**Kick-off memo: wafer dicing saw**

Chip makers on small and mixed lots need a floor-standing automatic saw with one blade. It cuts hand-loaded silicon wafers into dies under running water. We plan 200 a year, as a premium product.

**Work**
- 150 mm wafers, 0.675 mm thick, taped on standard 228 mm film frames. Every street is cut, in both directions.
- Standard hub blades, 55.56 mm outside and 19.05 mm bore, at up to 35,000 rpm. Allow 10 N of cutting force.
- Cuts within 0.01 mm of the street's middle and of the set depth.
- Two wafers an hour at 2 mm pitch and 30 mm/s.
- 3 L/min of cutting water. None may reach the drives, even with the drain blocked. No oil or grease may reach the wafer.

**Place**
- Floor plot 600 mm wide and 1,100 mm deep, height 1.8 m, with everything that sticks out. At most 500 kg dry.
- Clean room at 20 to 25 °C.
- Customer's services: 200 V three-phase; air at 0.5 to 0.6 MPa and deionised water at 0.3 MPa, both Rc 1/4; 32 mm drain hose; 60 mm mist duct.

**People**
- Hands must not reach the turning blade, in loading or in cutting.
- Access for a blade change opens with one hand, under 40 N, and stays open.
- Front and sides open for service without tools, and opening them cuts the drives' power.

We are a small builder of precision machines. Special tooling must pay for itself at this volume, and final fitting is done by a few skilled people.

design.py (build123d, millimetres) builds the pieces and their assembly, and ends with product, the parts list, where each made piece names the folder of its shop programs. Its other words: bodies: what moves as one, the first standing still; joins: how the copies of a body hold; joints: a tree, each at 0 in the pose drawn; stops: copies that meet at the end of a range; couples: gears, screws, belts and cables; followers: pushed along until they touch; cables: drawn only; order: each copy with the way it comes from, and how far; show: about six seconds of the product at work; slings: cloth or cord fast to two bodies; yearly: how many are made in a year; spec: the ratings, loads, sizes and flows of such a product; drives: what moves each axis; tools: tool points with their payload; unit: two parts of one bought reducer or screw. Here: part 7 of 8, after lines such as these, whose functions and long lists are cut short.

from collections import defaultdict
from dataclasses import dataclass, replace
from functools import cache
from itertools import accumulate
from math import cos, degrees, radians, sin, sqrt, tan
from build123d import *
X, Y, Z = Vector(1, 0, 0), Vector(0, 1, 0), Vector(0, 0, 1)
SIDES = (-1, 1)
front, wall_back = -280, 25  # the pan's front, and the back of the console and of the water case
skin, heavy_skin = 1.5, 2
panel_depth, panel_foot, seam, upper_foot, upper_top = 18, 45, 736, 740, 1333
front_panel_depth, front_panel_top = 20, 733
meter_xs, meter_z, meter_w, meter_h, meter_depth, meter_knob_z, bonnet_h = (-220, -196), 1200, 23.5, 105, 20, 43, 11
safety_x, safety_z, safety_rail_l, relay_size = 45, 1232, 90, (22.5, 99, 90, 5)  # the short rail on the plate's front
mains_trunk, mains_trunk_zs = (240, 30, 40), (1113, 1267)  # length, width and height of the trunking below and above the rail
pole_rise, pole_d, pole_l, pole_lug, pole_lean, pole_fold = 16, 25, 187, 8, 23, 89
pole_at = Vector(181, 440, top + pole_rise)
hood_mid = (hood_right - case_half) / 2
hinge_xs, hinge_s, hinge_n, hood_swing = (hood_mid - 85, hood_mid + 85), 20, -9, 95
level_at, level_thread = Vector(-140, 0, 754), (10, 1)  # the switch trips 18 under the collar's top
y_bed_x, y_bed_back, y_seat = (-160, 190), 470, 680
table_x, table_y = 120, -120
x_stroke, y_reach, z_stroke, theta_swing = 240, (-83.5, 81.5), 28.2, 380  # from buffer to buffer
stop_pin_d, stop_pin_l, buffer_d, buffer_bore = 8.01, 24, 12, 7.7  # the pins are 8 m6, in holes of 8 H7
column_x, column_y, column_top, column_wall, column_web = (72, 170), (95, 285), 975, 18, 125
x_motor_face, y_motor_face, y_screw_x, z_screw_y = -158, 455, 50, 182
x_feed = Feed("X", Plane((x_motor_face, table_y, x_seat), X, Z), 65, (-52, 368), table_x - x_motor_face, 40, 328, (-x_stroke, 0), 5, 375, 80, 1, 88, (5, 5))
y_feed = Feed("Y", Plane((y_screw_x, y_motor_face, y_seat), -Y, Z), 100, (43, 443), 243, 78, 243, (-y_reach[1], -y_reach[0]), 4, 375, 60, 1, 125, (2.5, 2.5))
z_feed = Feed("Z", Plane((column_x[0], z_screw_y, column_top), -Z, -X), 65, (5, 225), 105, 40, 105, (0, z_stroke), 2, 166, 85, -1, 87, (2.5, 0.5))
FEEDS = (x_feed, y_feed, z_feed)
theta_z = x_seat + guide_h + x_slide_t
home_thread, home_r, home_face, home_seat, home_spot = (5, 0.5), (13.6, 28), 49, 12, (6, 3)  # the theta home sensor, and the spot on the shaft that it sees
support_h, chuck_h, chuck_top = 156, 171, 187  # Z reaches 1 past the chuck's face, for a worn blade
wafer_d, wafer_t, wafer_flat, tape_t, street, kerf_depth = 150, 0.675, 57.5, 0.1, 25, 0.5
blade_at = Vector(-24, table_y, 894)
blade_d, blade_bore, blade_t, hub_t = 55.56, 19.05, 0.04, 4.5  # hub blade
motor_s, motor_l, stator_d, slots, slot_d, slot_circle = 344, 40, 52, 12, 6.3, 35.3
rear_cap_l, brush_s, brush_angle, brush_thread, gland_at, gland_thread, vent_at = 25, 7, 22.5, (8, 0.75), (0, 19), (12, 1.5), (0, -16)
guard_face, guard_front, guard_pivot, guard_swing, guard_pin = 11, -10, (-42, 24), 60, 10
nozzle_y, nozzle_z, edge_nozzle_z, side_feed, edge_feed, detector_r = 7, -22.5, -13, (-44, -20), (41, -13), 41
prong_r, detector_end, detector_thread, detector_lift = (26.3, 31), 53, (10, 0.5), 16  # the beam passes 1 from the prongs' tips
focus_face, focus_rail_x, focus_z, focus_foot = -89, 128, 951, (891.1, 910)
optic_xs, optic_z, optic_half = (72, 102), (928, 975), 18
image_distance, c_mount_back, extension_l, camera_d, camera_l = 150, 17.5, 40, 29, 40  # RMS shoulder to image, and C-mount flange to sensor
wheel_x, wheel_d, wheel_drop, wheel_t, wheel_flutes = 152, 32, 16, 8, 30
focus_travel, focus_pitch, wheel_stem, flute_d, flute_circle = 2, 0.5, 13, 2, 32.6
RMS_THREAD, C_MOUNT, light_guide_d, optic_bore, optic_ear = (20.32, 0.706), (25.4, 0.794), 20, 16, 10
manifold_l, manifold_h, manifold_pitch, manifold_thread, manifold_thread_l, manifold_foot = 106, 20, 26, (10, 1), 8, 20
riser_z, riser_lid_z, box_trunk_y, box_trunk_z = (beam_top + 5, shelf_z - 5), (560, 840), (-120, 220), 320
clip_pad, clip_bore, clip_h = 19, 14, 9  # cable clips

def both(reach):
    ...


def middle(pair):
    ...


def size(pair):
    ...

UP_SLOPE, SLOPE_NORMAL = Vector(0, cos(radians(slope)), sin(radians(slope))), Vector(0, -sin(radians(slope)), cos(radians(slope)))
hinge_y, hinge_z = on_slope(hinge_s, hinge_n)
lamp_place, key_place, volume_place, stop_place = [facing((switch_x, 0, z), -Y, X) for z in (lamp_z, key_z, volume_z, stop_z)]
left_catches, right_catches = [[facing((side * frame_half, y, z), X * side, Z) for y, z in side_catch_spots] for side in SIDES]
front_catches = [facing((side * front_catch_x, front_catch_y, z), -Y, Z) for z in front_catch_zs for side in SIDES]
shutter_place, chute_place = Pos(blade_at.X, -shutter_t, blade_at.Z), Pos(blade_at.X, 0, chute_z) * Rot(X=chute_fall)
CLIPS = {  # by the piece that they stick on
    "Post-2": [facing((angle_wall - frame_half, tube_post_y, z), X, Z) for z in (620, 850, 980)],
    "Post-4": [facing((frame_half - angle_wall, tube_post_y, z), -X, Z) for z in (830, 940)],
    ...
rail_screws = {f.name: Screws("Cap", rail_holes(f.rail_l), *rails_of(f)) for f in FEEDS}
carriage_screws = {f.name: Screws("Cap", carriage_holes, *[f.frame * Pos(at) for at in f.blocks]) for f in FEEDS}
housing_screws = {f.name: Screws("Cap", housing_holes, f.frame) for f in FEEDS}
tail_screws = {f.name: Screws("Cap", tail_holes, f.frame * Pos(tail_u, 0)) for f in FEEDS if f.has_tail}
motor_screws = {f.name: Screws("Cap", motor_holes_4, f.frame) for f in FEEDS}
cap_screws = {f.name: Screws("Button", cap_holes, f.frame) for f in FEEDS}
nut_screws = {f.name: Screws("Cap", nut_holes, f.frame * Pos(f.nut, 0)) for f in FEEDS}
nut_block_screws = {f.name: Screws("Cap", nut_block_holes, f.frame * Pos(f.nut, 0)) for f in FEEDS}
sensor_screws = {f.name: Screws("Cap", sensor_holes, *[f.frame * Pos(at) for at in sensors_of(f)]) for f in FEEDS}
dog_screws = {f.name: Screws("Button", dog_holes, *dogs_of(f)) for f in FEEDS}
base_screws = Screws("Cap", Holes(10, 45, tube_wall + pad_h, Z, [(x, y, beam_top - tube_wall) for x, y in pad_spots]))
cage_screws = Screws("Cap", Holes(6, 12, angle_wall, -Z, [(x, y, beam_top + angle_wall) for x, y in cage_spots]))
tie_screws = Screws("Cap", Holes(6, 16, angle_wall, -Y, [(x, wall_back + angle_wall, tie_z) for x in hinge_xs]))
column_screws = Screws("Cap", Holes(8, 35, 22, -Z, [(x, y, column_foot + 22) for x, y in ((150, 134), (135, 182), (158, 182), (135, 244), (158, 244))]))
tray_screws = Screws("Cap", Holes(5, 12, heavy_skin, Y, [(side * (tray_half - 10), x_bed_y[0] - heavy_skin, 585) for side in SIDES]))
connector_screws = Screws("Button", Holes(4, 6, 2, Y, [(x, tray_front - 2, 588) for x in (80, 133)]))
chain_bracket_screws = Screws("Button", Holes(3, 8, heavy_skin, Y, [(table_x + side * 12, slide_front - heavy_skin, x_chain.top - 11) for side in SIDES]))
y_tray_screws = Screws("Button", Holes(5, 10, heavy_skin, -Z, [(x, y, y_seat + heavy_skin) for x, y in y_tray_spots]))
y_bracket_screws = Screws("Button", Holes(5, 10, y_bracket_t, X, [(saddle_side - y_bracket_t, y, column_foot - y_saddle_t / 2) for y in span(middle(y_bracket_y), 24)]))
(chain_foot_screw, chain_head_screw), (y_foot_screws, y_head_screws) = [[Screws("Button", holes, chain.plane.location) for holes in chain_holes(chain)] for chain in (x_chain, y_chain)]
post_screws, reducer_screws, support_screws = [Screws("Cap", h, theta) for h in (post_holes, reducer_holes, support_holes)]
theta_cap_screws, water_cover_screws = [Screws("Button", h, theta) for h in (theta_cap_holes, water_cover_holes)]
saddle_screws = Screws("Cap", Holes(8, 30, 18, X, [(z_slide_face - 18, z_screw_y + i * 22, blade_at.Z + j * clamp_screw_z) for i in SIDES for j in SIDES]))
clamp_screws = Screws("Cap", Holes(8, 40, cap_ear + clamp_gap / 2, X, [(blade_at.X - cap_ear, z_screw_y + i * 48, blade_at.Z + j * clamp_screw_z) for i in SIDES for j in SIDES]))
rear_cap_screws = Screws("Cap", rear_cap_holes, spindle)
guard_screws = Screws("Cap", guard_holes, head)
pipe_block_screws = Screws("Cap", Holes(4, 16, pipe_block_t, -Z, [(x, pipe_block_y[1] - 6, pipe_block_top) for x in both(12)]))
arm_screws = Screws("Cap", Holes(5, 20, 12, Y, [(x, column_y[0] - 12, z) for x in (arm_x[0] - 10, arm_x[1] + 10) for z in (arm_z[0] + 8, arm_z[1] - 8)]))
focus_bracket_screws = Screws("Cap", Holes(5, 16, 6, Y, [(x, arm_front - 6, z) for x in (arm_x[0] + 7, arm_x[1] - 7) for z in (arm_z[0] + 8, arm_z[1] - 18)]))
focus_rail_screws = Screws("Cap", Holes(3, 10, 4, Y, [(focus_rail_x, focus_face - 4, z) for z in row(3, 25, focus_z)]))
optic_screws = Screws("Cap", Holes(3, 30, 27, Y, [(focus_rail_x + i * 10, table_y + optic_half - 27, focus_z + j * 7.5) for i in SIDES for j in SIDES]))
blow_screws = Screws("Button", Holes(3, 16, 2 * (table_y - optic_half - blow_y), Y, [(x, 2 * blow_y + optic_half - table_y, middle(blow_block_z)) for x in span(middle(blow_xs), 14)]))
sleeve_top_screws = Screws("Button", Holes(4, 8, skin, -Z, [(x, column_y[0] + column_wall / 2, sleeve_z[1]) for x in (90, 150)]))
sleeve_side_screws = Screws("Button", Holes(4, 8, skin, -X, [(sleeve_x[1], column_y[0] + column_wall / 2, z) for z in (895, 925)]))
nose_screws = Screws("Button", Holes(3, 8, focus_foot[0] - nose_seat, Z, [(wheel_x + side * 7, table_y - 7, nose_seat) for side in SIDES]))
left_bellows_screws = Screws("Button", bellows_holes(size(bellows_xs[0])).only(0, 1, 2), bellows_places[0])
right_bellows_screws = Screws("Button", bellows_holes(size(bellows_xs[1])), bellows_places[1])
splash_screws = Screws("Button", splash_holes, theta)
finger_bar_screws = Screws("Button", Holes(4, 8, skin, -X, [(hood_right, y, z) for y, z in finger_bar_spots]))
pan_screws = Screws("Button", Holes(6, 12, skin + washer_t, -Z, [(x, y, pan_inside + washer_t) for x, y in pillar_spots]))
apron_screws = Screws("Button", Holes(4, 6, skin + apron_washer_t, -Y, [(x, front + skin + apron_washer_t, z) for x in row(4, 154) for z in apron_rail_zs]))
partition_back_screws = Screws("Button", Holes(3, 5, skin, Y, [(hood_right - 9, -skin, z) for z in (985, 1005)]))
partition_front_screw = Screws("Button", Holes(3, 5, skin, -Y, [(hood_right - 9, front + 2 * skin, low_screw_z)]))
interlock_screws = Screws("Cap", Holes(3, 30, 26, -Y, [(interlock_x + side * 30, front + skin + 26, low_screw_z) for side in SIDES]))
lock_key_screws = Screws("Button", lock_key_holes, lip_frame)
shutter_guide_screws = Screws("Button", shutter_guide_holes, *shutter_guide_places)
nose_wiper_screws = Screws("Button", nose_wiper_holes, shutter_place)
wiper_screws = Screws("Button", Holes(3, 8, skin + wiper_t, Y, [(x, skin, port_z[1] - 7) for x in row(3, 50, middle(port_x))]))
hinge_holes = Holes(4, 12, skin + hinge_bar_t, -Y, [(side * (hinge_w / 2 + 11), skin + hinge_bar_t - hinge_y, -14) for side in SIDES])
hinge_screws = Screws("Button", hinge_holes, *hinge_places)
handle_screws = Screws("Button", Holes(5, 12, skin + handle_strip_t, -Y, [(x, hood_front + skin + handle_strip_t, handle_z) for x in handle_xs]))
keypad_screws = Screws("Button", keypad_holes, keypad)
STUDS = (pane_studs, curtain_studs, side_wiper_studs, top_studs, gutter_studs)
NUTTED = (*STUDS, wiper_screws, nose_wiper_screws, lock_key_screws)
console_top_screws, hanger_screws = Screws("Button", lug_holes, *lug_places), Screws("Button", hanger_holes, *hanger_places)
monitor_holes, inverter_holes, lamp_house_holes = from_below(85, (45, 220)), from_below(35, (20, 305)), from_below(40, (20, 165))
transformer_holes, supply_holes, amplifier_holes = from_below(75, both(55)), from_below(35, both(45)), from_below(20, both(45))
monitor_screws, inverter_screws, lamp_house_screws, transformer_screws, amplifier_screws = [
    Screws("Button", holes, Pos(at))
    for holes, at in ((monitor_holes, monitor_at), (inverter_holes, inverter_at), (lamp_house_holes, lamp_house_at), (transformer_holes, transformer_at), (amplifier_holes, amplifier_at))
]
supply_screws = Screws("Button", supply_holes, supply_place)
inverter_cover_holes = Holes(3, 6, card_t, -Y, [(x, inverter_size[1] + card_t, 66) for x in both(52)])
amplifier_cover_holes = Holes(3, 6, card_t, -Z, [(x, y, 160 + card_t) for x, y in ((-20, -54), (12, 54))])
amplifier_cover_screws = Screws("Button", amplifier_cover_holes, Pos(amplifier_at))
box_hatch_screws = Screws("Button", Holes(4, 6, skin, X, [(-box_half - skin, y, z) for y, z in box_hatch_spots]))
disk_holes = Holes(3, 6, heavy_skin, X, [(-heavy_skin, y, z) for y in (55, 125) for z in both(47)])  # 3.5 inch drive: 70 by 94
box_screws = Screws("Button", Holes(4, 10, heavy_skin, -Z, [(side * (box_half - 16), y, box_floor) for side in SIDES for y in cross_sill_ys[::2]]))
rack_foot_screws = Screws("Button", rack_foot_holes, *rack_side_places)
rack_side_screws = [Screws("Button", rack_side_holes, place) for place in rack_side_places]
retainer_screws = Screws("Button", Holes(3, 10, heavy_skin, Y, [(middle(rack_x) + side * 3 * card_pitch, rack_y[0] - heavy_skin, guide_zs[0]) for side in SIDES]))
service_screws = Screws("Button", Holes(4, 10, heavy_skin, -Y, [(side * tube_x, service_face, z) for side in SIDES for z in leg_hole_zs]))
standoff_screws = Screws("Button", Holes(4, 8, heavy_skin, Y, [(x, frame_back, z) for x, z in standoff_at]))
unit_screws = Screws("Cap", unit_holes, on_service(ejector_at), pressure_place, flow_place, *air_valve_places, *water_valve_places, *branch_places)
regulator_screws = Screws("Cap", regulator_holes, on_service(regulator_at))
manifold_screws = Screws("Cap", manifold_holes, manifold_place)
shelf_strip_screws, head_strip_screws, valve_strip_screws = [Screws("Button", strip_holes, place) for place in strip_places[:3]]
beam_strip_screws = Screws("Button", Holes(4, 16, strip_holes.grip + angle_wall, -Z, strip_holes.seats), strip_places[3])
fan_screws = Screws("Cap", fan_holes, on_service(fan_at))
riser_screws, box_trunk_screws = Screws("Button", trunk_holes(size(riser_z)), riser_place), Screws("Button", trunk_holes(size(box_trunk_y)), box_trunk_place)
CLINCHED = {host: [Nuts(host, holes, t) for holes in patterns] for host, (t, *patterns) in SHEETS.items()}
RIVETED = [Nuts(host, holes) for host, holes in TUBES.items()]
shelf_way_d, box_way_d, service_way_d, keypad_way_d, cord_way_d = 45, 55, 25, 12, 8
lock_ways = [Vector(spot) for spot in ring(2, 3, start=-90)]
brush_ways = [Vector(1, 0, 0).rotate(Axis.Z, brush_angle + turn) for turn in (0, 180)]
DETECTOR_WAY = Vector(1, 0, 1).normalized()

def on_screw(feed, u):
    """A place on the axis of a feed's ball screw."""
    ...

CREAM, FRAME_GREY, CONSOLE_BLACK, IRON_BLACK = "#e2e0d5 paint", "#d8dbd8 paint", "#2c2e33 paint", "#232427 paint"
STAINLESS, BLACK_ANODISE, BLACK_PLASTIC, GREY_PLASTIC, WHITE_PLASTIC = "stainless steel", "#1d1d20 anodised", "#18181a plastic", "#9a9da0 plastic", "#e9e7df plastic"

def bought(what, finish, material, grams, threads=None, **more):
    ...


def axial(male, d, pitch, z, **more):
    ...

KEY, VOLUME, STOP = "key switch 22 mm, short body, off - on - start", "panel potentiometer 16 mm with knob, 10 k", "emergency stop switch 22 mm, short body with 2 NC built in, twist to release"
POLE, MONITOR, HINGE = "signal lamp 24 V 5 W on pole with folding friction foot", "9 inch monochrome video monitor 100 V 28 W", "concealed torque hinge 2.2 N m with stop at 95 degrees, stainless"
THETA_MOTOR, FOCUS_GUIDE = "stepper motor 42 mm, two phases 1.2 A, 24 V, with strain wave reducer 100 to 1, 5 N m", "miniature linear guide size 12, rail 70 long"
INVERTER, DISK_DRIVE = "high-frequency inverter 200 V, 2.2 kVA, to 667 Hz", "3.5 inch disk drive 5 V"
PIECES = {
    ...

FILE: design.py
    "Volume knob": bought(VOLUME, BLACK_PLASTIC, "ABS", 5),
    "Stop legend ring": bought("legend ring 50 mm, yellow, for 22 mm switches", "#f0c614 plastic", "PC", 2),
    "Stop switch": bought(STOP, "chrome", "zinc", 60, axial(True, 22, 1, (-12, 0))),
    "Stop button": bought(STOP, "#e03a34 plastic", "PC", 12),
    "Switch nut": bought("ring nut M22 x 1", BLACK_PLASTIC, "PA6", 2, axial(False, 22, 1, (0, 4))),
    "Lamp nut": bought("ring nut M16 x 1", BLACK_PLASTIC, "PA6", 1, axial(False, 16, 1, (0, 4))),
    "Signal pole foot": bought(POLE, WHITE_PLASTIC, "zinc", 60),
    "Signal pole": bought(POLE, "#f2f2f4 paint", "aluminium", 70),
    "Signal lamp": bought(POLE, "#12b28a plastic", "PC", 30),
    "Monitor": bought(MONITOR, "#e0dbc8 plastic", "ABS", 5200, monitor_holes.threads()),
    "Monitor tube": bought(MONITOR, "#6b7478 paint", "glass", 300),
    "Spindle inverter": bought(INVERTER, IRON_BLACK, "steel", 4900, inverter_cover_holes.threads()),
    "Inverter heat sink": bought(INVERTER, "aluminium", "aluminium", 1600, inverter_holes.threads()),
    "Lamp house": bought("fibre light source 100 V, halogen lamp 50 W", "#ececec paint", "steel", 1500, lamp_house_holes.threads()),
    "Disk drive": bought(DISK_DRIVE, "zinc steel", "steel", 390, disk_holes.threads()),
    "Disk drive bezel": bought(DISK_DRIVE, "#d8c9a3 plastic", "ABS", 10),
    "Top-hat rail": bought("top-hat rail 35 x 7.5, 315 long", "zinc steel", "steel", 105),
    "Safety rail": bought(f"top-hat rail 35 x 7.5, {safety_rail_l} long", "zinc steel", "steel", 30),
    "Safety relay": bought("safety relay, two channels, 3 NO and 1 NC, 24 V 2 W, rail clip", "#f0c614 plastic", "PA6", 190),
    "Standstill monitor": bought("standstill monitor for motors to 700 Hz, senses their voltage, 24 V 3 W, rail clip", "#f0c614 plastic", "PA6", 180),
    "Main breaker": bought("earth-leakage breaker and isolator, 3 poles, 15 A, 30 mA, rail clip", WHITE_PLASTIC, "PA6", 420),
    "Contactor": bought("contactor, 3 poles and a holding contact, 18 A, coil 24 V 3 W, rail clip", "#55585c plastic", "PA6", 350),
    "Control supply": bought("switching supply 200 V to 24 V 15 W, with a fuse in its input, rail clip", "#55585c plastic", "PA6", 80),
    "Line filter": bought("mains filter, three-phase 250 V 16 A, rail clip", "aluminium", "steel", 480),
    "Circuit protector": bought("circuit protector, 3 poles, 5 A, rail clip", "#2a2a2c plastic", "PA6", 210),
    "Buzzer": bought("piezo buzzer 30 mm, 24 V, with ears", BLACK_PLASTIC, "ABS", 12),
    "Riser trunking": bought(f"slotted cable trunking 80 x 25, {size(riser_z)} long", GREY_PLASTIC, "PVC", 185),
    "Trunking lid": bought(f"lid for cable trunking 80 wide, {size(riser_lid_z)} long", GREY_PLASTIC, "PVC", 55),
    "Box trunking": bought(f"slotted cable trunking 80 x 25, {size(box_trunk_y)} long", GREY_PLASTIC, "PVC", 105),
    "Mains trunking": bought(f"slotted cable trunking 30 x 40, {mains_trunk[0]} long", GREY_PLASTIC, "PVC", 55),
    "Mains trunking lid": bought(f"lid for cable trunking 30 wide, {mains_trunk[0]} long", GREY_PLASTIC, "PVC", 22),
    "Cable clip": bought(f"self-adhesive cable clip for bundles to {clip_bore}", WHITE_PLASTIC, "PA6", 1),
    **{
        f"{name} bush": bought(f"push-in cable bush for a hole of {d}", BLACK_PLASTIC, "PA6", round(d / 25, 1))
        for name, d in (("Shelf", shelf_way_d), ("Box", box_way_d), ("Service", service_way_d), ("Apron", keypad_way_d), ("Cord", cord_way_d))
    },
    "Mains terminals": bought("terminal block, 8 ways and earth, 4 mm2, rail clip", GREY_PLASTIC, "PA6", 120),
    "Mains inlet": bought("mains inlet socket, 3 poles and earth, 200 V 20 A", "aluminium", "aluminium", 30, axial(True, 20, 1.5, (-10, 0))),
    "Earth stud": bought("earth stud M5 with ring lug, lock washer and nut", "brass", "brass", 8, axial(True, 5, 0.8, (-4, 0))),
    "Terminal strip": bought("terminal strip, 16 ways, 24 V", GREY_PLASTIC, "PA6", 45),
    "Spindle gland": bought("cable gland M12 x 1.5", "chrome", "brass", 14, axial(True, 12, 1.5, (-8, 0))),
    "Processor card": bought("single-board computer card 5 V 8 W", "green plastic", "FR4", 220),
    "Video card": bought("video overlay card 5 V 4 W", "green plastic", "FR4", 200),
    "Transformer": bought("three-phase transformer 1 kVA, 200 V to 200 and 100 V", "#4b4d50 paint", "steel", 17000, transformer_holes.threads()),
    "Power supply": bought("switching supply 300 W, 24 V 10 A, 12 V 2 A and 5 V 6 A", "aluminium", "aluminium", 1800, supply_holes.threads()),
    "Servo amplifier": bought("servo amplifier 200 V 200 W", "#55585c plastic", "aluminium", 1000, [*amplifier_holes.threads(), *amplifier_cover_holes.threads()]),
    "Fan": bought("fan 92 mm, 24 V 3 W", BLACK_PLASTIC, "PBT", 110),
    "Filter regulator": bought("air filter regulator Rc 1/4, 0.01 micron, with gauge", "aluminium", "aluminium", 520),
    "Pressure switch": bought("air pressure switch 0.1 to 0.7 MPa, 24 V", "#55585c plastic", "aluminium", 90),
    "Vacuum ejector": bought("vacuum ejector -85 kPa for wet work, straight-through nozzle, piped exhaust, with vacuum switch 24 V", STAINLESS, "stainless steel", 260),
    "Flow switch": bought("water flow switch 1 L/min, 24 V", "brass", "brass", 250),
    "Air valve": bought("solenoid valve 2/2 for air, 24 V 2 W", "aluminium", "aluminium", 90),
    "Water valve": bought("solenoid valve 2/2 for water, stainless, 24 V 5 W", STAINLESS, "stainless steel", 330),
    "Water branch": bought("push-in Y branch for 6 mm tube, on a foot", GREY_PLASTIC, "PBT", 14),
    "Air branch": bought("push-in Y branch, 6 mm tube to two of 4 mm, on a foot", GREY_PLASTIC, "PBT", 13),
    "Manifold inlet": bought("push-in fitting M10 x 1 to 8 mm tube", "chrome", "brass", 10, axial(True, *manifold_thread, (-4, 0))),
    "Manifold plug": bought("screw plug M10 x 1 with sealing ring", "chrome", "brass", 7, axial(True, *manifold_thread, (-6, 0))),
    "Bulkhead union": bought("bulkhead union Rc 1/4 to 8 mm tube, M20 x 1.5", STAINLESS, "stainless steel", 60, axial(True, 20, 1.5, (-15, 0))),
    "Bulkhead nut": bought("ring nut M20 x 1.5", STAINLESS, "stainless steel", 8, axial(False, 20, 1.5, (0, 5))),
    "Drain hose": bought("corrugated drain hose, bore 32", "#dedfda plastic", "rubber EPDM", 350),
    "Mist hose": bought("duct hose, bore 60", "#8d9094 plastic", "rubber EPDM", 300),
    "Drain clip": bought("worm-drive hose clip 32 to 44", STAINLESS, "stainless steel", 18),
    "Duct clip": bought("worm-drive hose clip 50 to 70", STAINLESS, "stainless steel", 24),
    "Left bellows": bought("coated way cover bellows 164 x 36, 37 to 277 long, left", "#3a3c3e plastic", "fabric", 45, flexible=True),
    "Right bellows": bought("coated way cover bellows 164 x 36, 37 to 277 long, right", "#3a3c3e plastic", "fabric", 45, flexible=True),
    "Cord clip": bought("self-adhesive cord clip 30 x 26", "#bdbaa8 plastic", "PA6", 3),
    "Hinge base": bought(HINGE, STAINLESS, "stainless steel", 100, hinge_holes.threads()),
    "Hinge arm": bought(HINGE, STAINLESS, "stainless steel", 105),
    "Hood switch": bought("guard locking switch, spring locked, solenoid 24 V 4 W, 2 NC, IP69K", STAINLESS, "stainless steel", 380),
    "Hood switch key": bought("cranked key for guard locking switch", STAINLESS, "stainless steel", 10),
    "Level switch": bought("optical level switch M10 x 1, 24 V, with sealing ring", WHITE_PLASTIC, "PSU", 8, axial(True, *level_thread, (-12, 0))),
    "Level switch nut": bought("thin nut M10 x 1", WHITE_PLASTIC, "PA6", 1, axial(False, *level_thread, (0, 4))),
    "Screw lock nut": bought("precision lock nut M12 x 1", "blackened steel", "steel", 14, axial(False, 12, 1, (0, 10))),
    "Theta lock nut": bought("precision lock nut M30 x 1.5", "blackened steel", "steel", 48, axial(False, 30, 1.5, (0, 8))),
    "Coupling": bought("disc coupling 25 x 26, clamp hubs 8 and 8", "aluminium", "aluminium", 28),
    "Buffer": bought(f"urethane sleeve {buffer_d} x {buffer_bore} x {stop_pin_l // 2}, 90 Shore A", "#c9a23a plastic", "rubber PU", 1),
    "Stop pin": bought(f"hardened dowel pin {stop_pin_d:.0f} m6 x {stop_pin_l}, ISO 8734", "steel", "hardened steel", 9),
    "Limit sensor": bought("flat inductive proximity switch 24 V", BLACK_PLASTIC, "PBT", 10),
    "Home sensor": bought("inductive proximity switch M5 x 0.5, 24 V", STAINLESS, "stainless steel", 6, axial(True, *home_thread, (home_r[0], 58))),
    "Loom connector": bought("panel connector, 15 ways, on plate", "#2a2a2c plastic", "PA6", 45),
    "Drag chain": bought("drag chain 13 x 11 inside, radius 22", BLACK_PLASTIC, "PA6", 35, flexible=True),
    "Y drag chain": bought("drag chain 53 x 17 inside, radius 80", BLACK_PLASTIC, "PA6", 190, flexible=True),
    "Theta motor case": bought(THETA_MOTOR, BLACK_PLASTIC, "steel", 660),
    "Theta motor shaft": bought(THETA_MOTOR, "steel", "steel", 28),
    "Reducer output": bought(THETA_MOTOR, "steel", "steel", 60),
    "Rotor magnet": bought(f"ring magnet 24 x 16.1 x {motor_l}, two poles, SmCo5, remanence 0.9 T", "chrome", "magnet SmCo", 83),
    "Vacuum elbow": bought("long push-in elbow M5 to 4 mm tube", "chrome", "brass", 12, axial(True, 5, 0.8, (-5, 0))),
    "Tube fitting": bought("push-in fitting M5 to 6 mm tube", STAINLESS, "stainless steel", 5, axial(True, 5, 0.8, (-4, 0))),
    "Blow fitting": bought("push-in fitting M5 to 4 mm tube", STAINLESS, "stainless steel", 4, axial(True, 5, 0.8, (-4, 0))),
    "Tube elbow": bought("push-in swivel elbow M5 to 6 mm tube", STAINLESS, "stainless steel", 9, axial(True, 5, 0.8, (-4, 0))),
    "Pipe elbow": bought("elbow for 6 mm, with a compression end for pipe and a push-in end for tube", STAINLESS, "stainless steel", 9),
    "Earth brush": bought("carbon brush in sprung holder of insulating phenolic, M8 x 0.75", BLACK_PLASTIC, "bakelite", 4, axial(True, *brush_thread, (29, 40))),
    "Hub blade": bought("diamond hub blade 55.56 x 0.04 x 19.05", "aluminium", "aluminium", 14),
    "Breakage detector": bought("fibre fork sensor 24 V, barrel M10 x 0.5", BLACK_PLASTIC, "stainless steel", 12, axial(True, *detector_thread, (detector_r, detector_end))),
    "Focus rail": bought(FOCUS_GUIDE, "steel", "stainless steel", 45),
    "Focus block": bought(FOCUS_GUIDE, "steel", "stainless steel", 35, optic_screws.threads()),
    "Objective": bought("objective 5x for a tube of 160, working distance 31, RMS thread", "chrome", "brass", 85, axial(True, *RMS_THREAD, (0, 4.5))),
    "Half mirror": bought("half mirror at 45 degrees, in a cell of 16", BLACK_ANODISE, "aluminium", 5),
    "Fold mirror": bought("front-surface mirror at 45 degrees, in a closed cell of 16", BLACK_ANODISE, "aluminium", 9),
    "Extension tube": bought(f"C-mount extension tube {extension_l}", BLACK_ANODISE, "aluminium", 36, axial(True, *C_MOUNT, (-4.5, 0)) + axial(False, *C_MOUNT, (extension_l - 6, extension_l))),
    "Light guide ferrule": bought("ferrule of the fibre light guide, with dividing prism", "aluminium", "aluminium", 15),
    "Camera": bought("CCD camera head 29 mm, 12 V 2 W, C-mount tube", BLACK_PLASTIC, "aluminium", 50, axial(True, *C_MOUNT, (-4.5, 0))),
    "Dicing tape": bought("dicing tape 0.1 thick", "#a9bccd plastic", "PVC", 4, prop=True),
    "Film frame": bought("film frame 150", STAINLESS, "stainless steel", 85, prop=True),
    "Wafer": bought("silicon wafer 150 x 0.675", "#5d6270 paint", "silicon", 28, prop=True),
}


def of(name, *numbers):
    return [f"{name}-{k}" for k in numbers or (1,)]


def each(name, count):
    return of(name, *range(1, count + 1))


def one(*names):
    return [f"{name}-1" for name in names]


def shares(name, groups):
    """The copies of that name, dealt out in turn to each of the groups."""
    firsts = accumulate(map(len, groups), initial=1)
    return [of(name, *range(first, first + len(members))) for first, members in zip(firsts, groups)]


def names(*sets):
    return [name for screws in sets for name in screws.names]


def nuts_in(*hosts):
    return [name for host in hosts for name in names(*CLINCHED[host])]


def joined(how, first, *others):
    return [[first, other, how] for other in others]


def paired(how, firsts, seconds):
    return [[a, b, how] for a, b in zip(firsts, seconds)]


def put(what, way=None, travel=None, **more):
    return {"put": what if isinstance(what, list) else [what], **({"from": list(way), "travel": travel} if way is not None else {}), **more}


def through(what, *moves, **more):
    return put(what, path=[list(move) for move in moves], **more)


def driven(*sets):
    return [put(screws.names, -screws.way, screws.length + 1) for screws in sets]


def reached(screws, *moves, side=0):
    """Screws that come round a corner; side takes only those to the left or right of the middle."""
    picked = [name for name, seat in zip(screws.names, screws.seats) if seat.X * side >= 0]
    return through(picked, -screws.way * (screws.length + 1), *moves)


def swung(at, axis, angle):
    return {"at": list(at), "axis": list(axis), "angle": angle}


def group(name, *steps):
    return {"group": name, "steps": list(steps)}


def clinching(host, *then):
    """Its nuts are pressed in from behind; those in a hollow come by further moves."""
    return [through(nuts.names, nuts.side * (8 if then else 160), *then) for nuts in CLINCHED[host]]


def with_nuts(hosts, *moves, then=()):
    """Sheet pieces get their nuts aside, and then come to their place."""
    name = f"{hosts[0]} with nuts"
    return [group(name, put(hosts), *[step for host in hosts for step in clinching(host, *then)]), through(f"@{name}", *moves)]


def bearing(name, k):
    return [f"{name} bearing inner ring-{k}", f"{name} bearing outer ring-{k}"]


def clipped(host, *moves):
    return through(clip_names[host], Plane(CLIPS[host][0]).z_dir * 35, *moves)


def bed_side(feed):
    """What a feed axis has on its bed."""
    n, k = feed.name, FEEDS.index(feed) + 1
    return [*each(f"{n} rail", 2), *one(f"{n} motor case"), *of("Drive housing", k), *of("Bearing cartridge", k), *of("Bearing cap", k), *of("Thrust bearing outer ring", 2 * k - 1, 2 * k), *of("Stop pin", 2 * k - 1, 2 * k), *of("Buffer", 2 * k - 1, 2 * k), *of("Limit sensor", 2 * k - 1, 2 * k), *names(rail_screws[n], housing_screws[n], motor_screws[n], cap_screws[n], sensor_screws[n])]


def screw_side(feed):
    """What turns with its screw."""
    n, k = feed.name, FEEDS.index(feed) + 1
    return [*one(f"{n} ball screw", f"{n} motor shaft"), *of("Coupling", k), *of("Screw lock nut", k), *of("Thrust bearing inner ring", 2 * k - 1, 2 * k), *(of("Tail bearing inner ring", k) if feed.has_tail else [])]


def carriage_side(feed):
    """What travels."""
    n, k = feed.name, FEEDS.index(feed) + 1
    return [*each(f"{n} guide block", 4), *one(f"{n} ball nut"), *of("Nut block", k), *of("Limit dog", 2 * k - 1, 2 * k), *names(carriage_screws[n], nut_screws[n], nut_block_screws[n], dog_screws[n])]


def feed_joins(feed, bed):
    n, k = feed.name, FEEDS.index(feed) + 1
    tail = [[f"Tail bearing inner ring-{k}", f"{n} ball screw-1", "press"], [f"Tail bearing outer ring-{k}", f"Tail block-{k}", "press"]] if feed.has_tail else []
    pins, buffers = of("Stop pin", 2 * k - 1, 2 * k), of("Buffer", 2 * k - 1, 2 * k)
    return joined("clamp", f"Coupling-{k}", f"{n} ball screw-1", f"{n} motor shaft-1") + tail + joined("press", bed, *pins) + paired("press", buffers, pins)


def feed_steps(feed, carriage_name):
    """The drive is built aside, and let down into its channel; then come the guides and the carriage."""
    n, k, u, w = feed.name, FEEDS.index(feed) + 1, feed.plane.x_dir, feed.plane.z_dir
    tail = [put(bearing("Tail", k), u, 20), put(of("Tail block", k), u, 30)] if feed.has_tail else []
    return [
        group(
            f"{n} housing", put(of("Drive housing", k)), put(of("Bearing cartridge", k), u, 30), put(bearing("Thrust", 2 * k - 1), u, 30),
            put(bearing("Thrust", 2 * k), u, 30), put(of("Bearing cap", k), u, 20), *driven(cap_screws[n]),
        ),
        group(
            f"{n} drive", put(one(f"{n} ball screw", f"{n} ball nut")), put(of("Nut block", k), -u, feed.nut), *driven(nut_screws[n]), *tail,
            put(f"@{n} housing", -u, 70), put(of("Screw lock nut", k), -u, 60), put(of("Coupling", k), -u, 45), put(one(f"{n} motor case", f"{n} motor shaft"), -u, 40), *driven(motor_screws[n]),
        ),
        put(f"@{n} drive", w, 80), *driven(*[screws[n] for screws in (housing_screws, tail_screws) if n in screws]),
        put(each(f"{n} rail", 2), w, 40), *driven(rail_screws[n]), put(each(f"{n} guide block", 4), -u, feed.rail_l),
        *[put(of(name, 2 * k - 1, 2 * k), w, 40) for name in ("Stop pin", "Buffer", "Limit sensor")], *driven(sensor_screws[n]),
        group(f"{n} carriage", put(f"{carriage_name}-1"), put(of("Limit dog", 2 * k - 1, 2 * k), -dog_screws[n].way, 20), *driven(dog_screws[n])),
        put(f"@{n} carriage", w, 60), *driven(carriage_screws[n], nut_block_screws[n]), put(of("Dowel", 2 * k - 1, 2 * k), w, 20),
    ]


def flow(of_what, bar, inlet, outlet, clear):
    return {"of": of_what, "bar": bar, "in": list(inlet), "out": list(outlet), "bore": clear}


def hinge(name, on, moves, at, axis, limits=None, **more):
    return {"name": name, "type": "hinge", "on": on, "moves": moves, "at": list(at), "axis": list(axis), **({"range": list(limits)} if limits else {}), **more}


def slide(name, on, moves, at, axis, limits, **more):
    return {**hinge(name, on, moves, at, axis, limits, **more), "type": "slide"}


pane_stud_names, curtain_stud_names, side_stud_names, top_stud_names, gutter_stud_names = shares("Clinch stud", [studs.seats for studs in STUDS])
pane_nuts, curtain_nuts, side_nuts, top_nuts, gutter_nuts, wiper_nuts, nose_wiper_nuts, lock_key_nuts = shares("Nut M3", [holes.seats for holes in NUTTED])
clip_names = dict(zip(CLIPS, shares("Cable clip", CLIPS.values())))
left_catch_names, right_catch_names, front_catch_names = shares("Magnetic catch", (left_catches, right_catches, front_catches))
theta_at = (table_x, table_y, theta_z)
pivot_at = blade_at + Vector(guard_pivot[0], 0, guard_pivot[1])
RAIL_UNITS = one("Circuit protector", "Line filter", "Main breaker", "Control supply", "Contactor", "Mains terminals")
SAFETY_UNITS = one("Safety relay", "Standstill monitor")
cut_depth = blade_at.Z - blade_d / 2 - (theta_z + chuck_top + tape_t + wafer_t - kerf_depth + 0.05)

BODIES = {
    "frame": one("Base"),
    "x screw": screw_side(x_feed),
    "x slide": [
        *one("X slide", "Chain bracket", "Theta post", "Theta motor case", "Seal sleeve", "Vacuum elbow", "Theta cap", "Home sensor", "Sensor nut", "Water cover", "Left bellows", "Right bellows"),
        *carriage_side(x_feed), *each("Theta bearing outer ring", 2), *each("Vacuum O-ring", 2), *of("Dowel", 1, 2), *nuts_in("Water cover-1", "Chain bracket-1"),
        *names(chain_bracket_screws, chain_head_screw, post_screws, reducer_screws, theta_cap_screws, water_cover_screws), *splash_screws.names, *right_bellows_screws.names[:3],
        *one("Cover gasket", "Cover collar", "Splash plate", "Cap O-ring"), *of("Bellows gasket", 2, 3),
    ],
    "theta rotor": one("Theta motor shaft"),
    "table": [
        *one("Theta shaft", "Reducer output", "Theta set screw", "Theta lock nut", "Chuck support", "Chuck dowel", "Chuck body", "Porous plate", "Dicing tape", "Film frame", "Wafer"),
        *each("Theta bearing inner ring", 2), *each("Frame pin", 2), *each("Frame magnet", 4), *each("Chuck screw", 3), "Chuck O-ring-1", *names(support_screws),
    ],
    "y screw": screw_side(y_feed),
    "y slide": [
        *one("Y saddle", "Column", "Microscope arm", "Focus bracket", "Focus rail", "Sleeve", "Sleeve floor", "Sleeve rim", "Microscope cover", "Y chain bracket"),
        "Terminal strip-2", *of("Dowel", 3, 4), *nuts_in("Y chain bracket-1"), *carriage_side(y_feed), *bed_side(z_feed),
        *names(column_screws, arm_screws, focus_bracket_screws, focus_rail_screws, sleeve_top_screws, sleeve_side_screws, nose_screws, head_strip_screws, y_bracket_screws, y_head_screws),
    ],
    "z screw": screw_side(z_feed),
    "z slide": [
        *one(
            "Z slide", "Spindle saddle", "Spindle cap", "Spindle housing", "Front thrust plate", "Thrust spacer",
            "Rear thrust plate", "Motor journal", "Cooling jacket", "Stator", "Stator winding", "Spindle rear cap", "Spindle gland",
        ),
        *one("Fixed guard", "Guard knob", "Guard stop pin", "Edge nozzle", "Detector set screw"), "Earth stud-6", *each("Slot liner", slots),
        *each("Air journal", 3), *each("Jacket O-ring", 2), *each("Bearing O-ring", 4), *each("Earth brush", 2), *each("Tube fitting", 3), "Tube elbow-1",
        "Jacket pin-1", *each("Port O-ring", 3), *of("Dowel", 5, 6), *carriage_side(z_feed), *names(saddle_screws, clamp_screws, rear_cap_screws, guard_screws),
        "Pipe block-1", *each("Water pipe", 2), *each("Pipe elbow", 2), *of("Tube fitting", 4, 5), *names(pipe_block_screws),
    ],
    "spindle": [*one("Spindle shaft", "Rotor magnet", "Rotor sleeve", "Blade flange", "Flange nut", "Hub blade", "Hub nut"), *each("Balance ring", 2)],
    "shutter": [*one("Shutter", "Shutter wiper", "Wiper plate"), *nose_wiper_screws.names, *nose_wiper_nuts],
    "guard": [*one("Swing guard"), *each("Side nozzle", 2), *each("Nozzle plug", 2), "Tube elbow-2"],
    "detector": one("Breakage detector", "Detector nut"),
    "microscope": [
        *one("Microscope body", "Focus block", "Blow block", "Light guide ferrule", "Ferrule set screw"), *each("Half mirror", 2), *each("Fold mirror", 2), *each("Objective", 2),
        *each("Extension tube", 2), *each("Camera", 2), *each("Blow nozzle", 2), *each("Blow fitting", 2), *names(optic_screws, blow_screws),
    ],
    "thumbwheel": one("Thumbwheel"),
    "hood": [*one("Hood", "Hinge rail", "Hood window", "Drip strip", "Hood handle", "Handle strip", "Hood lip", "Hood switch key"), *each("Hinge arm", 2), *pane_stud_names, *pane_nuts, *lock_key_nuts, *names(handle_screws, lock_key_screws)],
    "front panel": one("Front panel"),
    "signal pole": one("Signal pole", "Signal lamp"),
    "key": one("Key"),
    "stop button": one("Stop button"),
    "volume knob": one("Volume knob"),
    "shower knob": of("Needle valve knob", 1),
    "coolant knob": of("Needle valve knob", 2),
}

JOINS = [
    # the frames are MIG welded
    *[join for k in (1, 2) for join in joined("weld", f"Sill-{k}", *each("Cross sill", 3), *of("Leg", 2 * k - 1, 2 * k), *of("Foot plate", 2 * k - 1, 2 * k), f"Sill bracket-{k}")],
    *joined("weld", "Left beam-1", *of("Leg", 1, 2), *each("Cross beam", 2), *of("Thread boss", 1, 2, 5, 6)),
    *joined("weld", "Right beam-1", *of("Leg", 3, 4), *each("Cross beam", 2), *of("Thread boss", 3, 4, 7, 8), "Sill bracket-3"),
    *paired("weld", each("Base pad", 4), of("Cross beam", 1, 1, 2, 2)),
    *[join for k in (1, 2) for post, rails in ((2 * k - 1, one("Shelf rail", "Front rail")), (2 * k, each("Rear rail", 3))) for join in joined("weld", f"Post-{post}", f"Foot rail-{k}", *of("Side rail", k, k + 2), *rails)],
    *paired("weld", each("Post brace", 2), each("Foot rail", 2)),
    *joined("weld", "Shelf-1", *of("Side rail", 1, 2), "Shelf rail-1", "Rear rail-1"),
    # sheet work is TIG welded; hinge rail, handle strip, lugs and seats are spot welded
    *joined("weld", "Pan-1", *each("Slot collar", 2), *each("Bellows plate", 2), *each("Pan bracket", 2), *one("Back wall", "Hood head", "Hinge bar", "Drain stub")),
    *joined("weld", "Pan-1", *each("Pan corner", 4), "Drip chute-1"), [*each("Slot collar", 2), "weld"],
    *joined("weld", "Back wall-1", *of("Pan corner", 3, 4), *one("Duct stub", "Wiper strip", "Hinge bar", "Hood head")),
    *[join for rib in each("Wall rib", 2) for join in joined("weld", rib, *one("Pan", "Back wall", "Hinge bar"))], ["Gutter-1", "Pan-1", "weld"],
    *joined("weld", "Hinge bar-1", *each("Case tie", 2)), *joined("weld", "Hinge rail-1", "Hood-1", *each("Hinge arm", 2)), *joined("weld", "Hood-1", *one("Handle strip", "Hood lip")),
    *joined("press", "Hood-1", *pane_stud_names), *joined("press", "Back wall-1", *curtain_stud_names, *side_stud_names),
    *joined("press", "Top cover-1", *top_stud_names), *joined("press", "Partition-1", *gutter_stud_names), *[join for host in CLINCHED for join in joined("press", host, *nuts_in(host))],
    *[join for nuts in RIVETED for join in joined("crimp", nuts.host, *nuts.names)],  # upset behind the wall
    *[join for end in each("Apron end", 2) for join in joined("weld", end, "Apron-1", *each("Apron rail", 2))],
    *joined("weld", "Console-1", *each("Console end", 2), *each("Console lug", 2), *each("Cover seat", 2), "Meter bracket-1"),
    *joined("weld", "Sleeve-1", *one("Sleeve floor", "Sleeve rim")),
    ["Water cover-1", "Cover collar-1", "weld"], ["Box tub-1", "Box roof-1", "weld"], ["Lower rear panel-1", "Drain outlet-1", "weld"], ["Upper rear panel-1", "Duct outlet-1", "weld"],
    # panels
    *joined("magnet", "Lower left panel-1", *left_catch_names[:4]), *joined("magnet", "Upper panel-1", *left_catch_names[4:]),
    *joined("magnet", "Lower right panel-1", *right_catch_names[:4]), *joined("magnet", "Upper panel-2", *right_catch_names[4:]),
    *paired("glue", each("Cover magnet", 2), each("Cover seat", 2)), *joined("magnet", "Drive cover-1", *each("Cover magnet", 2)),
    ["Screen window-1", "Console-1", "glue"], ["Cord clip-1", "Pan-1", "glue"], ["Drip strip-1", "Hood window-1", "glue"],
    *joined("glue", "Apron-1", *one("Hood seal", "Keypad bezel")),
    # hoses, rail clips and cable ways
    *joined("press", "Drain hose-1", *one("Drain stub", "Drain outlet")), *joined("clamp", "Drain hose-1", *each("Drain clip", 2)),
    *joined("press", "Mist hose-1", *one("Duct stub", "Duct outlet")), *joined("clamp", "Mist hose-1", *each("Duct clip", 2)),
    *joined("clamp", "Top-hat rail-1", *RAIL_UNITS), *joined("clamp", "Safety rail-1", *SAFETY_UNITS),  # each hooks on the rail, and a sprung foot latches it
    ["Trunking lid-1", "Riser trunking-1", "snap"], *paired("snap", each("Mains trunking lid", 2), each("Mains trunking", 2)),
    *[join for host, clips in clip_names.items() for join in joined("glue", host, *clips)],
    *joined("press", "Shelf-1", *each("Shelf bush", 2)), *joined("press", "Box roof-1", *each("Box bush", 2)),  # all the bushes snap into their holes
    *paired("press", one("Service bush", "Apron bush", "Cord bush"), one("Service plate", "Apron", "Pan")),
    # axes and chuck
    *[join for feed, bed in zip(FEEDS, one("Base", "Base", "Column")) for join in feed_joins(feed, bed)],
    *paired("press", each("Dowel", 6), [name for name in one("X slide", "Y saddle", "Z slide") for _ in SIDES]),
    ["Chuck dowel-1", "Chuck support-1", "press"],
    *joined("glue", "Chuck body-1", "Porous plate-1", *each("Frame magnet", 4)), *joined("press", "Chuck body-1", *each("Frame pin", 2)),  # plate and rim are lapped as one face once the glue has set
    *joined("glue", "Dicing tape-1", *one("Film frame", "Wafer")), ["Dicing tape-1", "Chuck body-1", "rests"],  # the vacuum holds the tape, and the magnets its frame
    # spindle and guard
    *joined("clamp", "Spindle housing-1", *one("Spindle saddle", "Spindle cap")), *joined("glue", "Spindle housing-1", *each("Air journal", 3)),
    *joined("press", "Cooling jacket-1", *one("Stator", "Jacket pin")), ["Rotor magnet-1", "Spindle shaft-1", "glue"],
    *[join for liner in each("Slot liner", slots) for join in joined("glue", liner, *one("Stator", "Stator winding"))],  # the winding is varnished in
    *joined("press", "Spindle shaft-1", *each("Balance ring", 2)), *joined("press", "Rotor sleeve-1", "Rotor magnet-1", *each("Balance ring", 2)),  # the sleeve is shrunk on hot
    ["Guard stop pin-1", "Fixed guard-1", "press"], ["Edge nozzle-1", "Fixed guard-1", "glue"], *joined("glue", "Swing guard-1", *each("Side nozzle", 2)),
    *paired("solder", each("Side nozzle", 2), each("Nozzle plug", 2)),  # silver brazed by torch
    *joined("glue", "Pipe block-1", *each("Water pipe", 2)), *paired("crimp", each("Pipe elbow", 2), each("Water pipe", 2)),
    *joined("glue", "Microscope body-1", *each("Half mirror", 2), *each("Fold mirror", 2)),
]

JOINTS = [
    slide("x axis", "frame", "x slide", theta_at, X, x_feed.travel),
    hinge("x screw", "frame", "x screw", on_screw(x_feed, 0).position, X),
    hinge("theta", "x slide", "table", theta_at, Z, both(theta_swing / 2)),
    hinge("theta rotor", "x slide", "theta rotor", theta_at, Z),
    slide("y axis", "frame", "y slide", (y_screw_x, y_motor_face - y_feed.carriage, y_seat), Y, y_reach),
    hinge("y screw", "frame", "y screw", on_screw(y_feed, 0).position, Y),
    slide("z axis", "y slide", "z slide", (column_x[0], z_screw_y, column_top - z_feed.carriage), Z, (-z_stroke, 0)),
    hinge("z screw", "y slide", "z screw", on_screw(z_feed, 0).position, Z),
    hinge("spindle", "z slide", "spindle", blade_at, Y),
    slide("shutter", "frame", "shutter", (blade_at.X, skin, blade_at.Z), Z, (-z_stroke, 0)),
    hinge("guard", "z slide", "guard", pivot_at, Y, (0, guard_swing), holds_by=one("Guard knob", "Swing guard")),
    slide("detector", "z slide", "detector", blade_at + DETECTOR_WAY * detector_r, DETECTOR_WAY, (0, detector_lift), comes_out=True, holds_by=one("Detector set screw", "Breakage detector")),
    {**hinge("thumbwheel", "y slide", "thumbwheel", (wheel_x, table_y, optic_z[0]), Z, both(360 * focus_travel / focus_pitch)), "type": "screw", "pitch": focus_pitch},
    slide("focus", "y slide", "microscope", (focus_rail_x, focus_face, focus_z), Z, both(focus_travel)),
    hinge("hood", "frame", "hood", (hood_mid, hinge_y, hinge_z), -X, (0, hood_swing), holds_by=one("Hinge base", "Hinge arm")),
    slide("front panel", "frame", "front panel", (0, front, middle((panel_foot, front_panel_top))), -Y, (0, 200), loose=True),  # it hangs on four magnet catches, and is pulled off
    hinge("signal pole", "frame", "signal pole", pole_at, Y, (pole_lean - pole_fold, pole_lean), holds_by=one("Signal pole foot", "Signal pole")),
    hinge("key", "frame", "key", key_place.position, Y, (0, 90), holds_by=one("Key switch", "Key")),  # from start it springs back to on
    slide("stop button", "frame", "stop button", stop_place.position, Y, (0, 4), holds_by=one("Stop switch", "Stop button")),
    hinge("volume", "frame", "volume knob", volume_place.position, Y, both(150), holds_by=one("Volume control", "Volume knob")),
    # a needle screws in by some turns, and its packing holds it
    *[hinge(f"{name} valve", "frame", f"{name} knob", (x, 0, meter_z + meter_knob_z), Y) for name, x in zip(("shower", "coolant"), meter_xs)],
]

ORDER = [
    # lower frame
    put("Sill-1"), put(each("Cross sill", 3), X, 30), put("Sill-2", X, 30), put(each("Foot plate", 4), -Z, 30), put(each("Leg", 4), Z, 30), *with_nuts(each("Sill bracket", 2), Z * 30),
    put(one("Left beam", "Right beam"), Z, 30), put(each("Thread boss", 8), Z, 30), put(each("Cross beam", 2), Z, 60), put(each("Base pad", 4), Z, 30), *with_nuts(of("Sill bracket", 3), Z * 30),
    *[put(nuts.names, nuts.side, 30) for nuts in RIVETED],
    group("feet", put(each("Levelling foot", 4)), put(each("Foot nut", 4), Z, 80)), put("@feet", -Z, 60),
    put("Base-1", Z, 60), reached(base_screws, -Z * 100),
    # X and theta
    *feed_steps(x_feed, "X slide"),
    group("seal", put("Seal sleeve-1"), put(each("Vacuum O-ring", 2), Z, 30)),
    group("theta shaft", put("Theta shaft-1"), put("Theta cap-1", -Z, 90), put(bearing("Theta", 2), -Z, 80), put("@seal", -Z, 70), put(bearing("Theta", 1), -Z, 40), put("Theta lock nut-1", -Z, 30)),
    group(
        "theta", put("Theta post-1"), put("Cap O-ring-1", Z, 10), put("@theta shaft", Z, 80), *driven(theta_cap_screws), put(one("Theta motor case", "Theta motor shaft", "Reducer output"), -Z, 100),
        *driven(reducer_screws), put("Theta set screw-1", -X, 60), put("Vacuum elbow-1", X, 45), put("Home sensor-1", -Y, 45), put("Sensor nut-1", -Y, 25),
    ),
    put("@theta", Z, 40), *driven(post_screws),
    *with_nuts(one("Chain tray"), -Y * 30, then=[-Z * 60]), *driven(tray_screws), put("Loom connector-1", -Y, 30), *driven(connector_screws),
    *with_nuts(one("Chain bracket"), -Y * 30), *driven(chain_bracket_screws), put("Drag chain-1", -Y, 40), *driven(chain_foot_screw, chain_head_screw),
    # Y and Z
    *feed_steps(y_feed, "Y saddle"), put("Earth stud-5", Z, 20),
    group("column", put("Column-1"), *feed_steps(z_feed, "Z slide"), put("Terminal strip-2", Y, 30), *driven(head_strip_screws)),
    put("@column", Z, 40), *driven(column_screws),
    # water case and table
    group(
        "water case", put("Pan-1"), *clinching("Pan-1"), put(each("Pan corner", 4), Z, 120), put("Drip chute-1", Plane(chute_place).y_dir, 30), put("Slot collar-1", Z, 120), put("Slot collar-2", Z, 120), *with_nuts(of("Bellows plate", 1), Z * 120),
        *with_nuts(of("Bellows plate", 2), Z * 40, -X * 20, Z * 80), put("Drain stub-1", -Z, 30), *with_nuts(each("Pan bracket", 2), -Z * 30),
        *with_nuts(one("Back wall"), Y * 40), put("Hood head-1", Z, 40), put("Duct stub-1", Y, 30), put("Hinge bar-1", Y, 30),
        put(each("Case tie", 2), Y, 30), put("Wiper strip-1", Y, 30), put(each("Wall rib", 2), Y, 30), put("Gutter-1", X, 20),
        put("Wiper-1", Y, 30), *driven(wiper_screws), put(wiper_nuts, Y, 30), put(curtain_stud_names, -Y, 20), put("Curtain-1", Y, 30), put("Curtain strip-1", Y, 30), put(curtain_nuts, Y, 30),
        put(side_stud_names, -Y, 20), put("Side wiper-1", Y, 30), put("Side wiper strip-1", Y, 30), put(side_nuts, Y, 30),
        group("shutter", put("Shutter-1"), put("Shutter wiper-1", -Y, 20), put("Wiper plate-1", -Y, 20), *driven(nose_wiper_screws), put(nose_wiper_nuts, Y, 20)),
        through("@shutter", -Y * 80, Z * 260), through(each("Shutter guide", 2), -Y * 80, Z * 260), *driven(shutter_guide_screws), through("Level switch-1", -Y * 25, Z * 60, -Y * 80, Z * 280), put("Level switch nut-1", Y, 30),
        put("Hood switch-1", Y, 20), reached(interlock_screws, Y * 6, Z * 260), put(one("Cord clip", "Cord bush"), -X, 20), put("Earth stud-3", Y, 20),
    ),
    group("pillars", put(each("Pan pillar", 4)), put(each("Pillar stud", 4), -Z, 20)), put("@pillars", Z, 30),
    put("@water case", Z, 400), through(each("Sealing washer", 4), Z * 130, -Y * 300), reached(pan_screws, Z * 120, -Y * 300),
    group("water cover", put("Water cover-1"), put("Cover collar-1", Z, 20), *clinching("Water cover-1")),
    put("Cover gasket-1", Z, 120), put("@water cover", Z, 120), *driven(water_cover_screws),
    through("Bellows gasket-1", Z * 42, X * 16, Z * 30, -Y * 260), put(of("Bellows gasket", 2, 3), Z, 120), through("Bellows gasket-4", Z * 42, -X * 10, Z * 80),
    through("Left bellows-1", Z * 42, X * 16, Z * 78, -Y * 260), through("Right bellows-1", Z * 42, -X * 10, Z * 80),
    reached(left_bellows_screws, Z * 10, X * 16, Z * 70, -Y * 260), reached(right_bellows_screws, Z * 10, -X * 10, Z * 80), put("Splash plate-1", Z, 120), reached(splash_screws, Z * 90),
    put("Chuck support-1", Z, 60), *driven(support_screws), put(one("Chuck dowel", "Chuck O-ring"), Z, 40),
    group("chuck", put("Chuck body-1"), put("Porous plate-1", Z, 20), put(each("Frame pin", 2), Z, 20), put(each("Frame magnet", 4), Z, 20)), put("@chuck", Z, 60),
    *[through(f"Chuck screw-{k}", way * 55, Z * 260) for k, way in enumerate(lock_ways, 1)],
    # spindle
    group("rotor", put("Rotor sleeve-1"), put("Rotor magnet-1", Y, 70), put("Balance ring-1", -Y, 20), put("Balance ring-2", Y, 20)),
    group("shaft", put("Spindle shaft-1"), put("@rotor", Y, 100)),
    group("stator", put("Stator-1"), put(each("Slot liner", slots), Y, 50), put("Stator winding-1", in_place="wound")),
    group("jacket", put("Cooling jacket-1"), put("@stator", Y, 100), put("Jacket O-ring-1", -Y, 20), put("Jacket O-ring-2", Y, 20), put("Jacket pin-1", Y, 20)),
    group("rear cap", put("Spindle rear cap-1"), put(each("Port O-ring", 3), -Y, 10)),
    group("front plate", put("Front thrust plate-1"), put("Bearing O-ring-1", -Y, 20)), group("rear plate", put("Rear thrust plate-1"), put("Bearing O-ring-2", Y, 20)),
    group("motor journal", put("Motor journal-1"), put("Bearing O-ring-3", -Y, 20), put("Bearing O-ring-4", Y, 20)),
    group(
        "air spindle", put("Spindle housing-1"), put("Air journal-2", -Y, 120), put("Air journal-1", -Y, 70), put("Air journal-3", Y, 230), put("@front plate", Y, 175),
        put("@shaft", Y, 430), put("Thrust spacer-1", Y, 175), put("@rear plate", Y, 175), put("@motor journal", Y, 175),
        put("@jacket", Y, 120), put("@rear cap", Y, 30), *driven(rear_cap_screws), put("Earth stud-6", Y, 20), put(each("Tube fitting", 3), Y, 20), put("Spindle gland-1", Y, 20),
        *[put(f"Earth brush-{k}", Vector(way.X, 0, -way.Y), 45) for k, way in enumerate(brush_ways, 1)],
    ),
    put("Spindle saddle-1", -X, 60), *driven(saddle_screws), put("@air spindle", Y, 480), put("Spindle cap-1", -X, 60), *driven(clamp_screws),
    put("Pipe block-1", Z, 40), *driven(pipe_block_screws), put(of("Tube fitting", 4, 5), Z, 20),
    *[step for k in (1, 2) for step in (group(f"pipe {k}", put(f"Water pipe-{k}"), put(f"Pipe elbow-{k}", -Y, 20)), put(f"@pipe {k}", -Y, 220))],
    *with_nuts(one("Y chain tray"), Z * 30), *with_nuts(one("Y chain bracket"), -X * 30), *driven(y_tray_screws, y_bracket_screws), through("Y drag chain-1", Z * 16, -X * 80), *driven(y_foot_screws, y_head_screws),
    group("fixed guard", put("Fixed guard-1"), put("Guard stop pin-1", -Y, 30), put("Edge nozzle-1", -X, 12), put("Tube elbow-1", Y, 20)),
    put("@fixed guard", -Y, 60), *driven(guard_screws), put("Blade flange-1", -Y, 40), put("Flange nut-1", -Y, 20), put("Hub blade-1", -Y, 30), put("Hub nut-1", -Y, 20),
    group("detector", put("Breakage detector-1"), put("Detector nut-1", DETECTOR_WAY, 20)), put("@detector", DETECTOR_WAY, 30), put("Detector set screw-1", -Y, 20),
    group("nozzles", put(each("Side nozzle", 2)), put(each("Nozzle plug", 2), X, 10)),
    group("swing guard", put("Swing guard-1"), put("@nozzles", X, 20), put("Tube elbow-2", Y, 20)),
    through("@swing guard", -Y * 60, Z * 100, turn=swung(pivot_at, Y, guard_swing - 2)), put("Guard knob-1", -Y, 40),
    group("partition", put("Partition-1"), put(gutter_stud_names, X, 12), put("Gutter-2", -X, 20), put(gutter_nuts, -X, 20), put("Finger bar-1", -X, 20), *driven(finger_bar_screws)),
    through("@partition", X * 30, Z * 260),
    reached(partition_back_screws, -Y * 6, -X * 40, -Y * 80), reached(partition_front_screw, Y * 10, -X * 10, Z * 100),
    # microscope
    put("Microscope arm-1", -Y, 200), *driven(arm_screws), put("Focus bracket-1", -Y, 30), *driven(focus_bracket_screws),
    put("Focus rail-1", -Y, 30), *driven(focus_rail_screws), put("Focus block-1", Z, 60),
    group("sleeve", put("Sleeve-1"), put("Sleeve floor-1", -Z, 30), put("Sleeve rim-1", -Y, 30)), put("@sleeve", -Y, 260), *driven(sleeve_top_screws, sleeve_side_screws), put("Thumbwheel-1", Z, 40),
    group("blower", put("Blow block-1"), put(each("Blow nozzle", 2), -Z, 20)),
    group(
        "optics", put("Microscope body-1"), put(each("Half mirror", 2), Z, 90), put(each("Fold mirror", 2), Z, 40), put("Light guide ferrule-1", Y, 30), put("Ferrule set screw-1", -Z, 20),
        put(each("Objective", 2), -Z, 20), put(each("Extension tube", 2), Y, 20), put(each("Camera", 2), Y, 20), put("@blower", -Y, 20), *driven(blow_screws),
    ),
    put("@optics", -Y, 100), *driven(optic_screws), put(each("Blow fitting", 2), Z, 60),
    put("Microscope cover-1", -Y, 80), *driven(nose_screws),
    # apron and hood
    group("keypad", put("Keypad bezel-1"), put("Key mat-1", -Z, 20), put("Keypad board-1", -Z, 20), *driven(keypad_screws)),
    group(
        "apron", put("Apron-1"), put("Apron end-1", -X, 20), put(each("Apron rail", 2), Y, 30), put("Apron end-2", X, 20),
        through("Apron bush-1", Z * 10, Y * 40), put("Hood seal-1", Z, 20), put("@keypad", Z, 30),
    ),
    put("@apron", -Y, 60), through(each("Apron washer", len(apron_screws.seats)), Y * 10, Z * 100), reached(apron_screws, Y * 3, Z * 100),
    group(
        "hood", put("Hood-1"), put(pane_stud_names, SLOPE_NORMAL, 12), put("Handle strip-1", -Z, 40), put("Hood lip-1", -Z, 40), put("Hinge rail-1", -SLOPE_NORMAL, 40), *[put([f"Hinge base-{k}", f"Hinge arm-{k}"], -SLOPE_NORMAL, 40) for k in (1, 2)],
        put("Hood window-1", -SLOPE_NORMAL, 12), put(pane_nuts, -SLOPE_NORMAL, 12), put("Drip strip-1", -SLOPE_NORMAL, 30),
        put("Hood handle-1", -Y, 20), *driven(handle_screws), put("Hood switch key-1", Y, 40), *driven(lock_key_screws), through(lock_key_nuts, lock_key_screws.way * 6, Y * 50),
    ),
    through("@hood", -UP_SLOPE * 30, -Y * 120, Z * 100, turn=swung((hood_mid, -30, hinge_z + 5.5), -X, 8)), *driven(hinge_screws),
    # cage, electrics and services
    group(
        "cage", put(of("Post", 1, 2)), put(of("Foot rail", 1) + of("Side rail", 1), X, 40), put("Shelf rail-1", -Y, 40),
        put(of("Rear rail", 1, 3), Y, 40), put(of("Post", 3, 4), X, 40), put(of("Foot rail", 2) + of("Side rail", 2), X, 40),
        *with_nuts(one("Shelf"), Z * 300), put(of("Side rail", 3, 4), Z, 40), put(["Front rail-1", "Rear rail-2"], Z, 40), put(each("Post brace", 2), -Z, 40),
        put("Riser trunking-1", -X, 40), reached(riser_screws, -X * 60), put(each("Shelf bush", 2), Z, 20),
        clipped("Post-2", -Y * 60), clipped("Post-4", -Y * 60), clipped("Side rail-1", -Z * 60, -X * 80), clipped("Shelf-1", -Z * 30), clipped("Foot rail-2", Z * 10, X * 60),
    ),
    put("@cage", Z, 620), *[reached(cage_screws, Z * 35, X * 60 * side, side=side) for side in SIDES], reached(tie_screws, Y * 35, -Z * 25, -X * 260),
    put("Trunking lid-1", -X, 10), put("Terminal strip-4", Z, 40), reached(beam_strip_screws, Z * 35, -X * 60), put(each("Console hanger", 2), -Y, 30), *driven(hanger_screws),
    group(
        "rack", put("Rack side-1"), put(each("Card guide", 2), X, 20), put("Rack side-2", X, 20), *driven(*rack_side_screws),
        put(one("Controller board", "Processor card", "Video card") + each("Stepper board", 3), -Y, 180), put("Card retainer-1", -Y, 20), *driven(retainer_screws),
    ),
    group(
        "box", put("Box tub-1"), *clinching("Box tub-1"), put("Box roof-1", Z, 20), put(each("Box bush", 2), Z, 20), clipped("Box roof-1"),
        put("Box trunking-1", -Y, 520), reached(box_trunk_screws, -X * 30, -Y * 520), through("Earth stud-2", Z * 10, Y * 120),
        put("Transformer-1", Y, 260), put(one("Power supply", "Servo amplifier"), -Y, 420), *driven(transformer_screws, supply_screws, amplifier_screws),
        through("Amplifier cover-1", Z * 20, -Y * 420), reached(amplifier_cover_screws, -Y * 420),
        put("@rack", -Y, 280), *driven(rack_foot_screws),
    ),
    through("@box", Z * 6, -Y * 760), *[through(box_screws.names[k::2], Z * 23, Y * 120 * side) for k, side in enumerate(SIDES)], put("Box hatch-1", -X, 70), *driven(box_hatch_screws),
    group("manifold", put("Air manifold-1"), put("Manifold inlet-1", -X, 20), put("Manifold plug-1", X, 20), put(of("Tube fitting", 6, 7, 8, 9), Z, 20)),
    group(
        "services", put("Service plate-1"), *clinching("Service plate-1"), put("@manifold", Y, 100), put(one("Fan", "Filter regulator", "Pressure switch", "Vacuum ejector", "Flow switch", "Service bush"), Y, 100),
        put(each("Air valve", 3) + each("Water valve", 2) + one("Water branch", "Air branch") + each("Panel standoff", 2) + of("Terminal strip", 3), Y, 100),
        *driven(unit_screws, regulator_screws, manifold_screws, fan_screws, standoff_screws, valve_strip_screws),
    ),
    put("@services", Y, 120), *driven(service_screws), clipped("Left beam-1"), clipped("Cross beam-2", Y * 80),
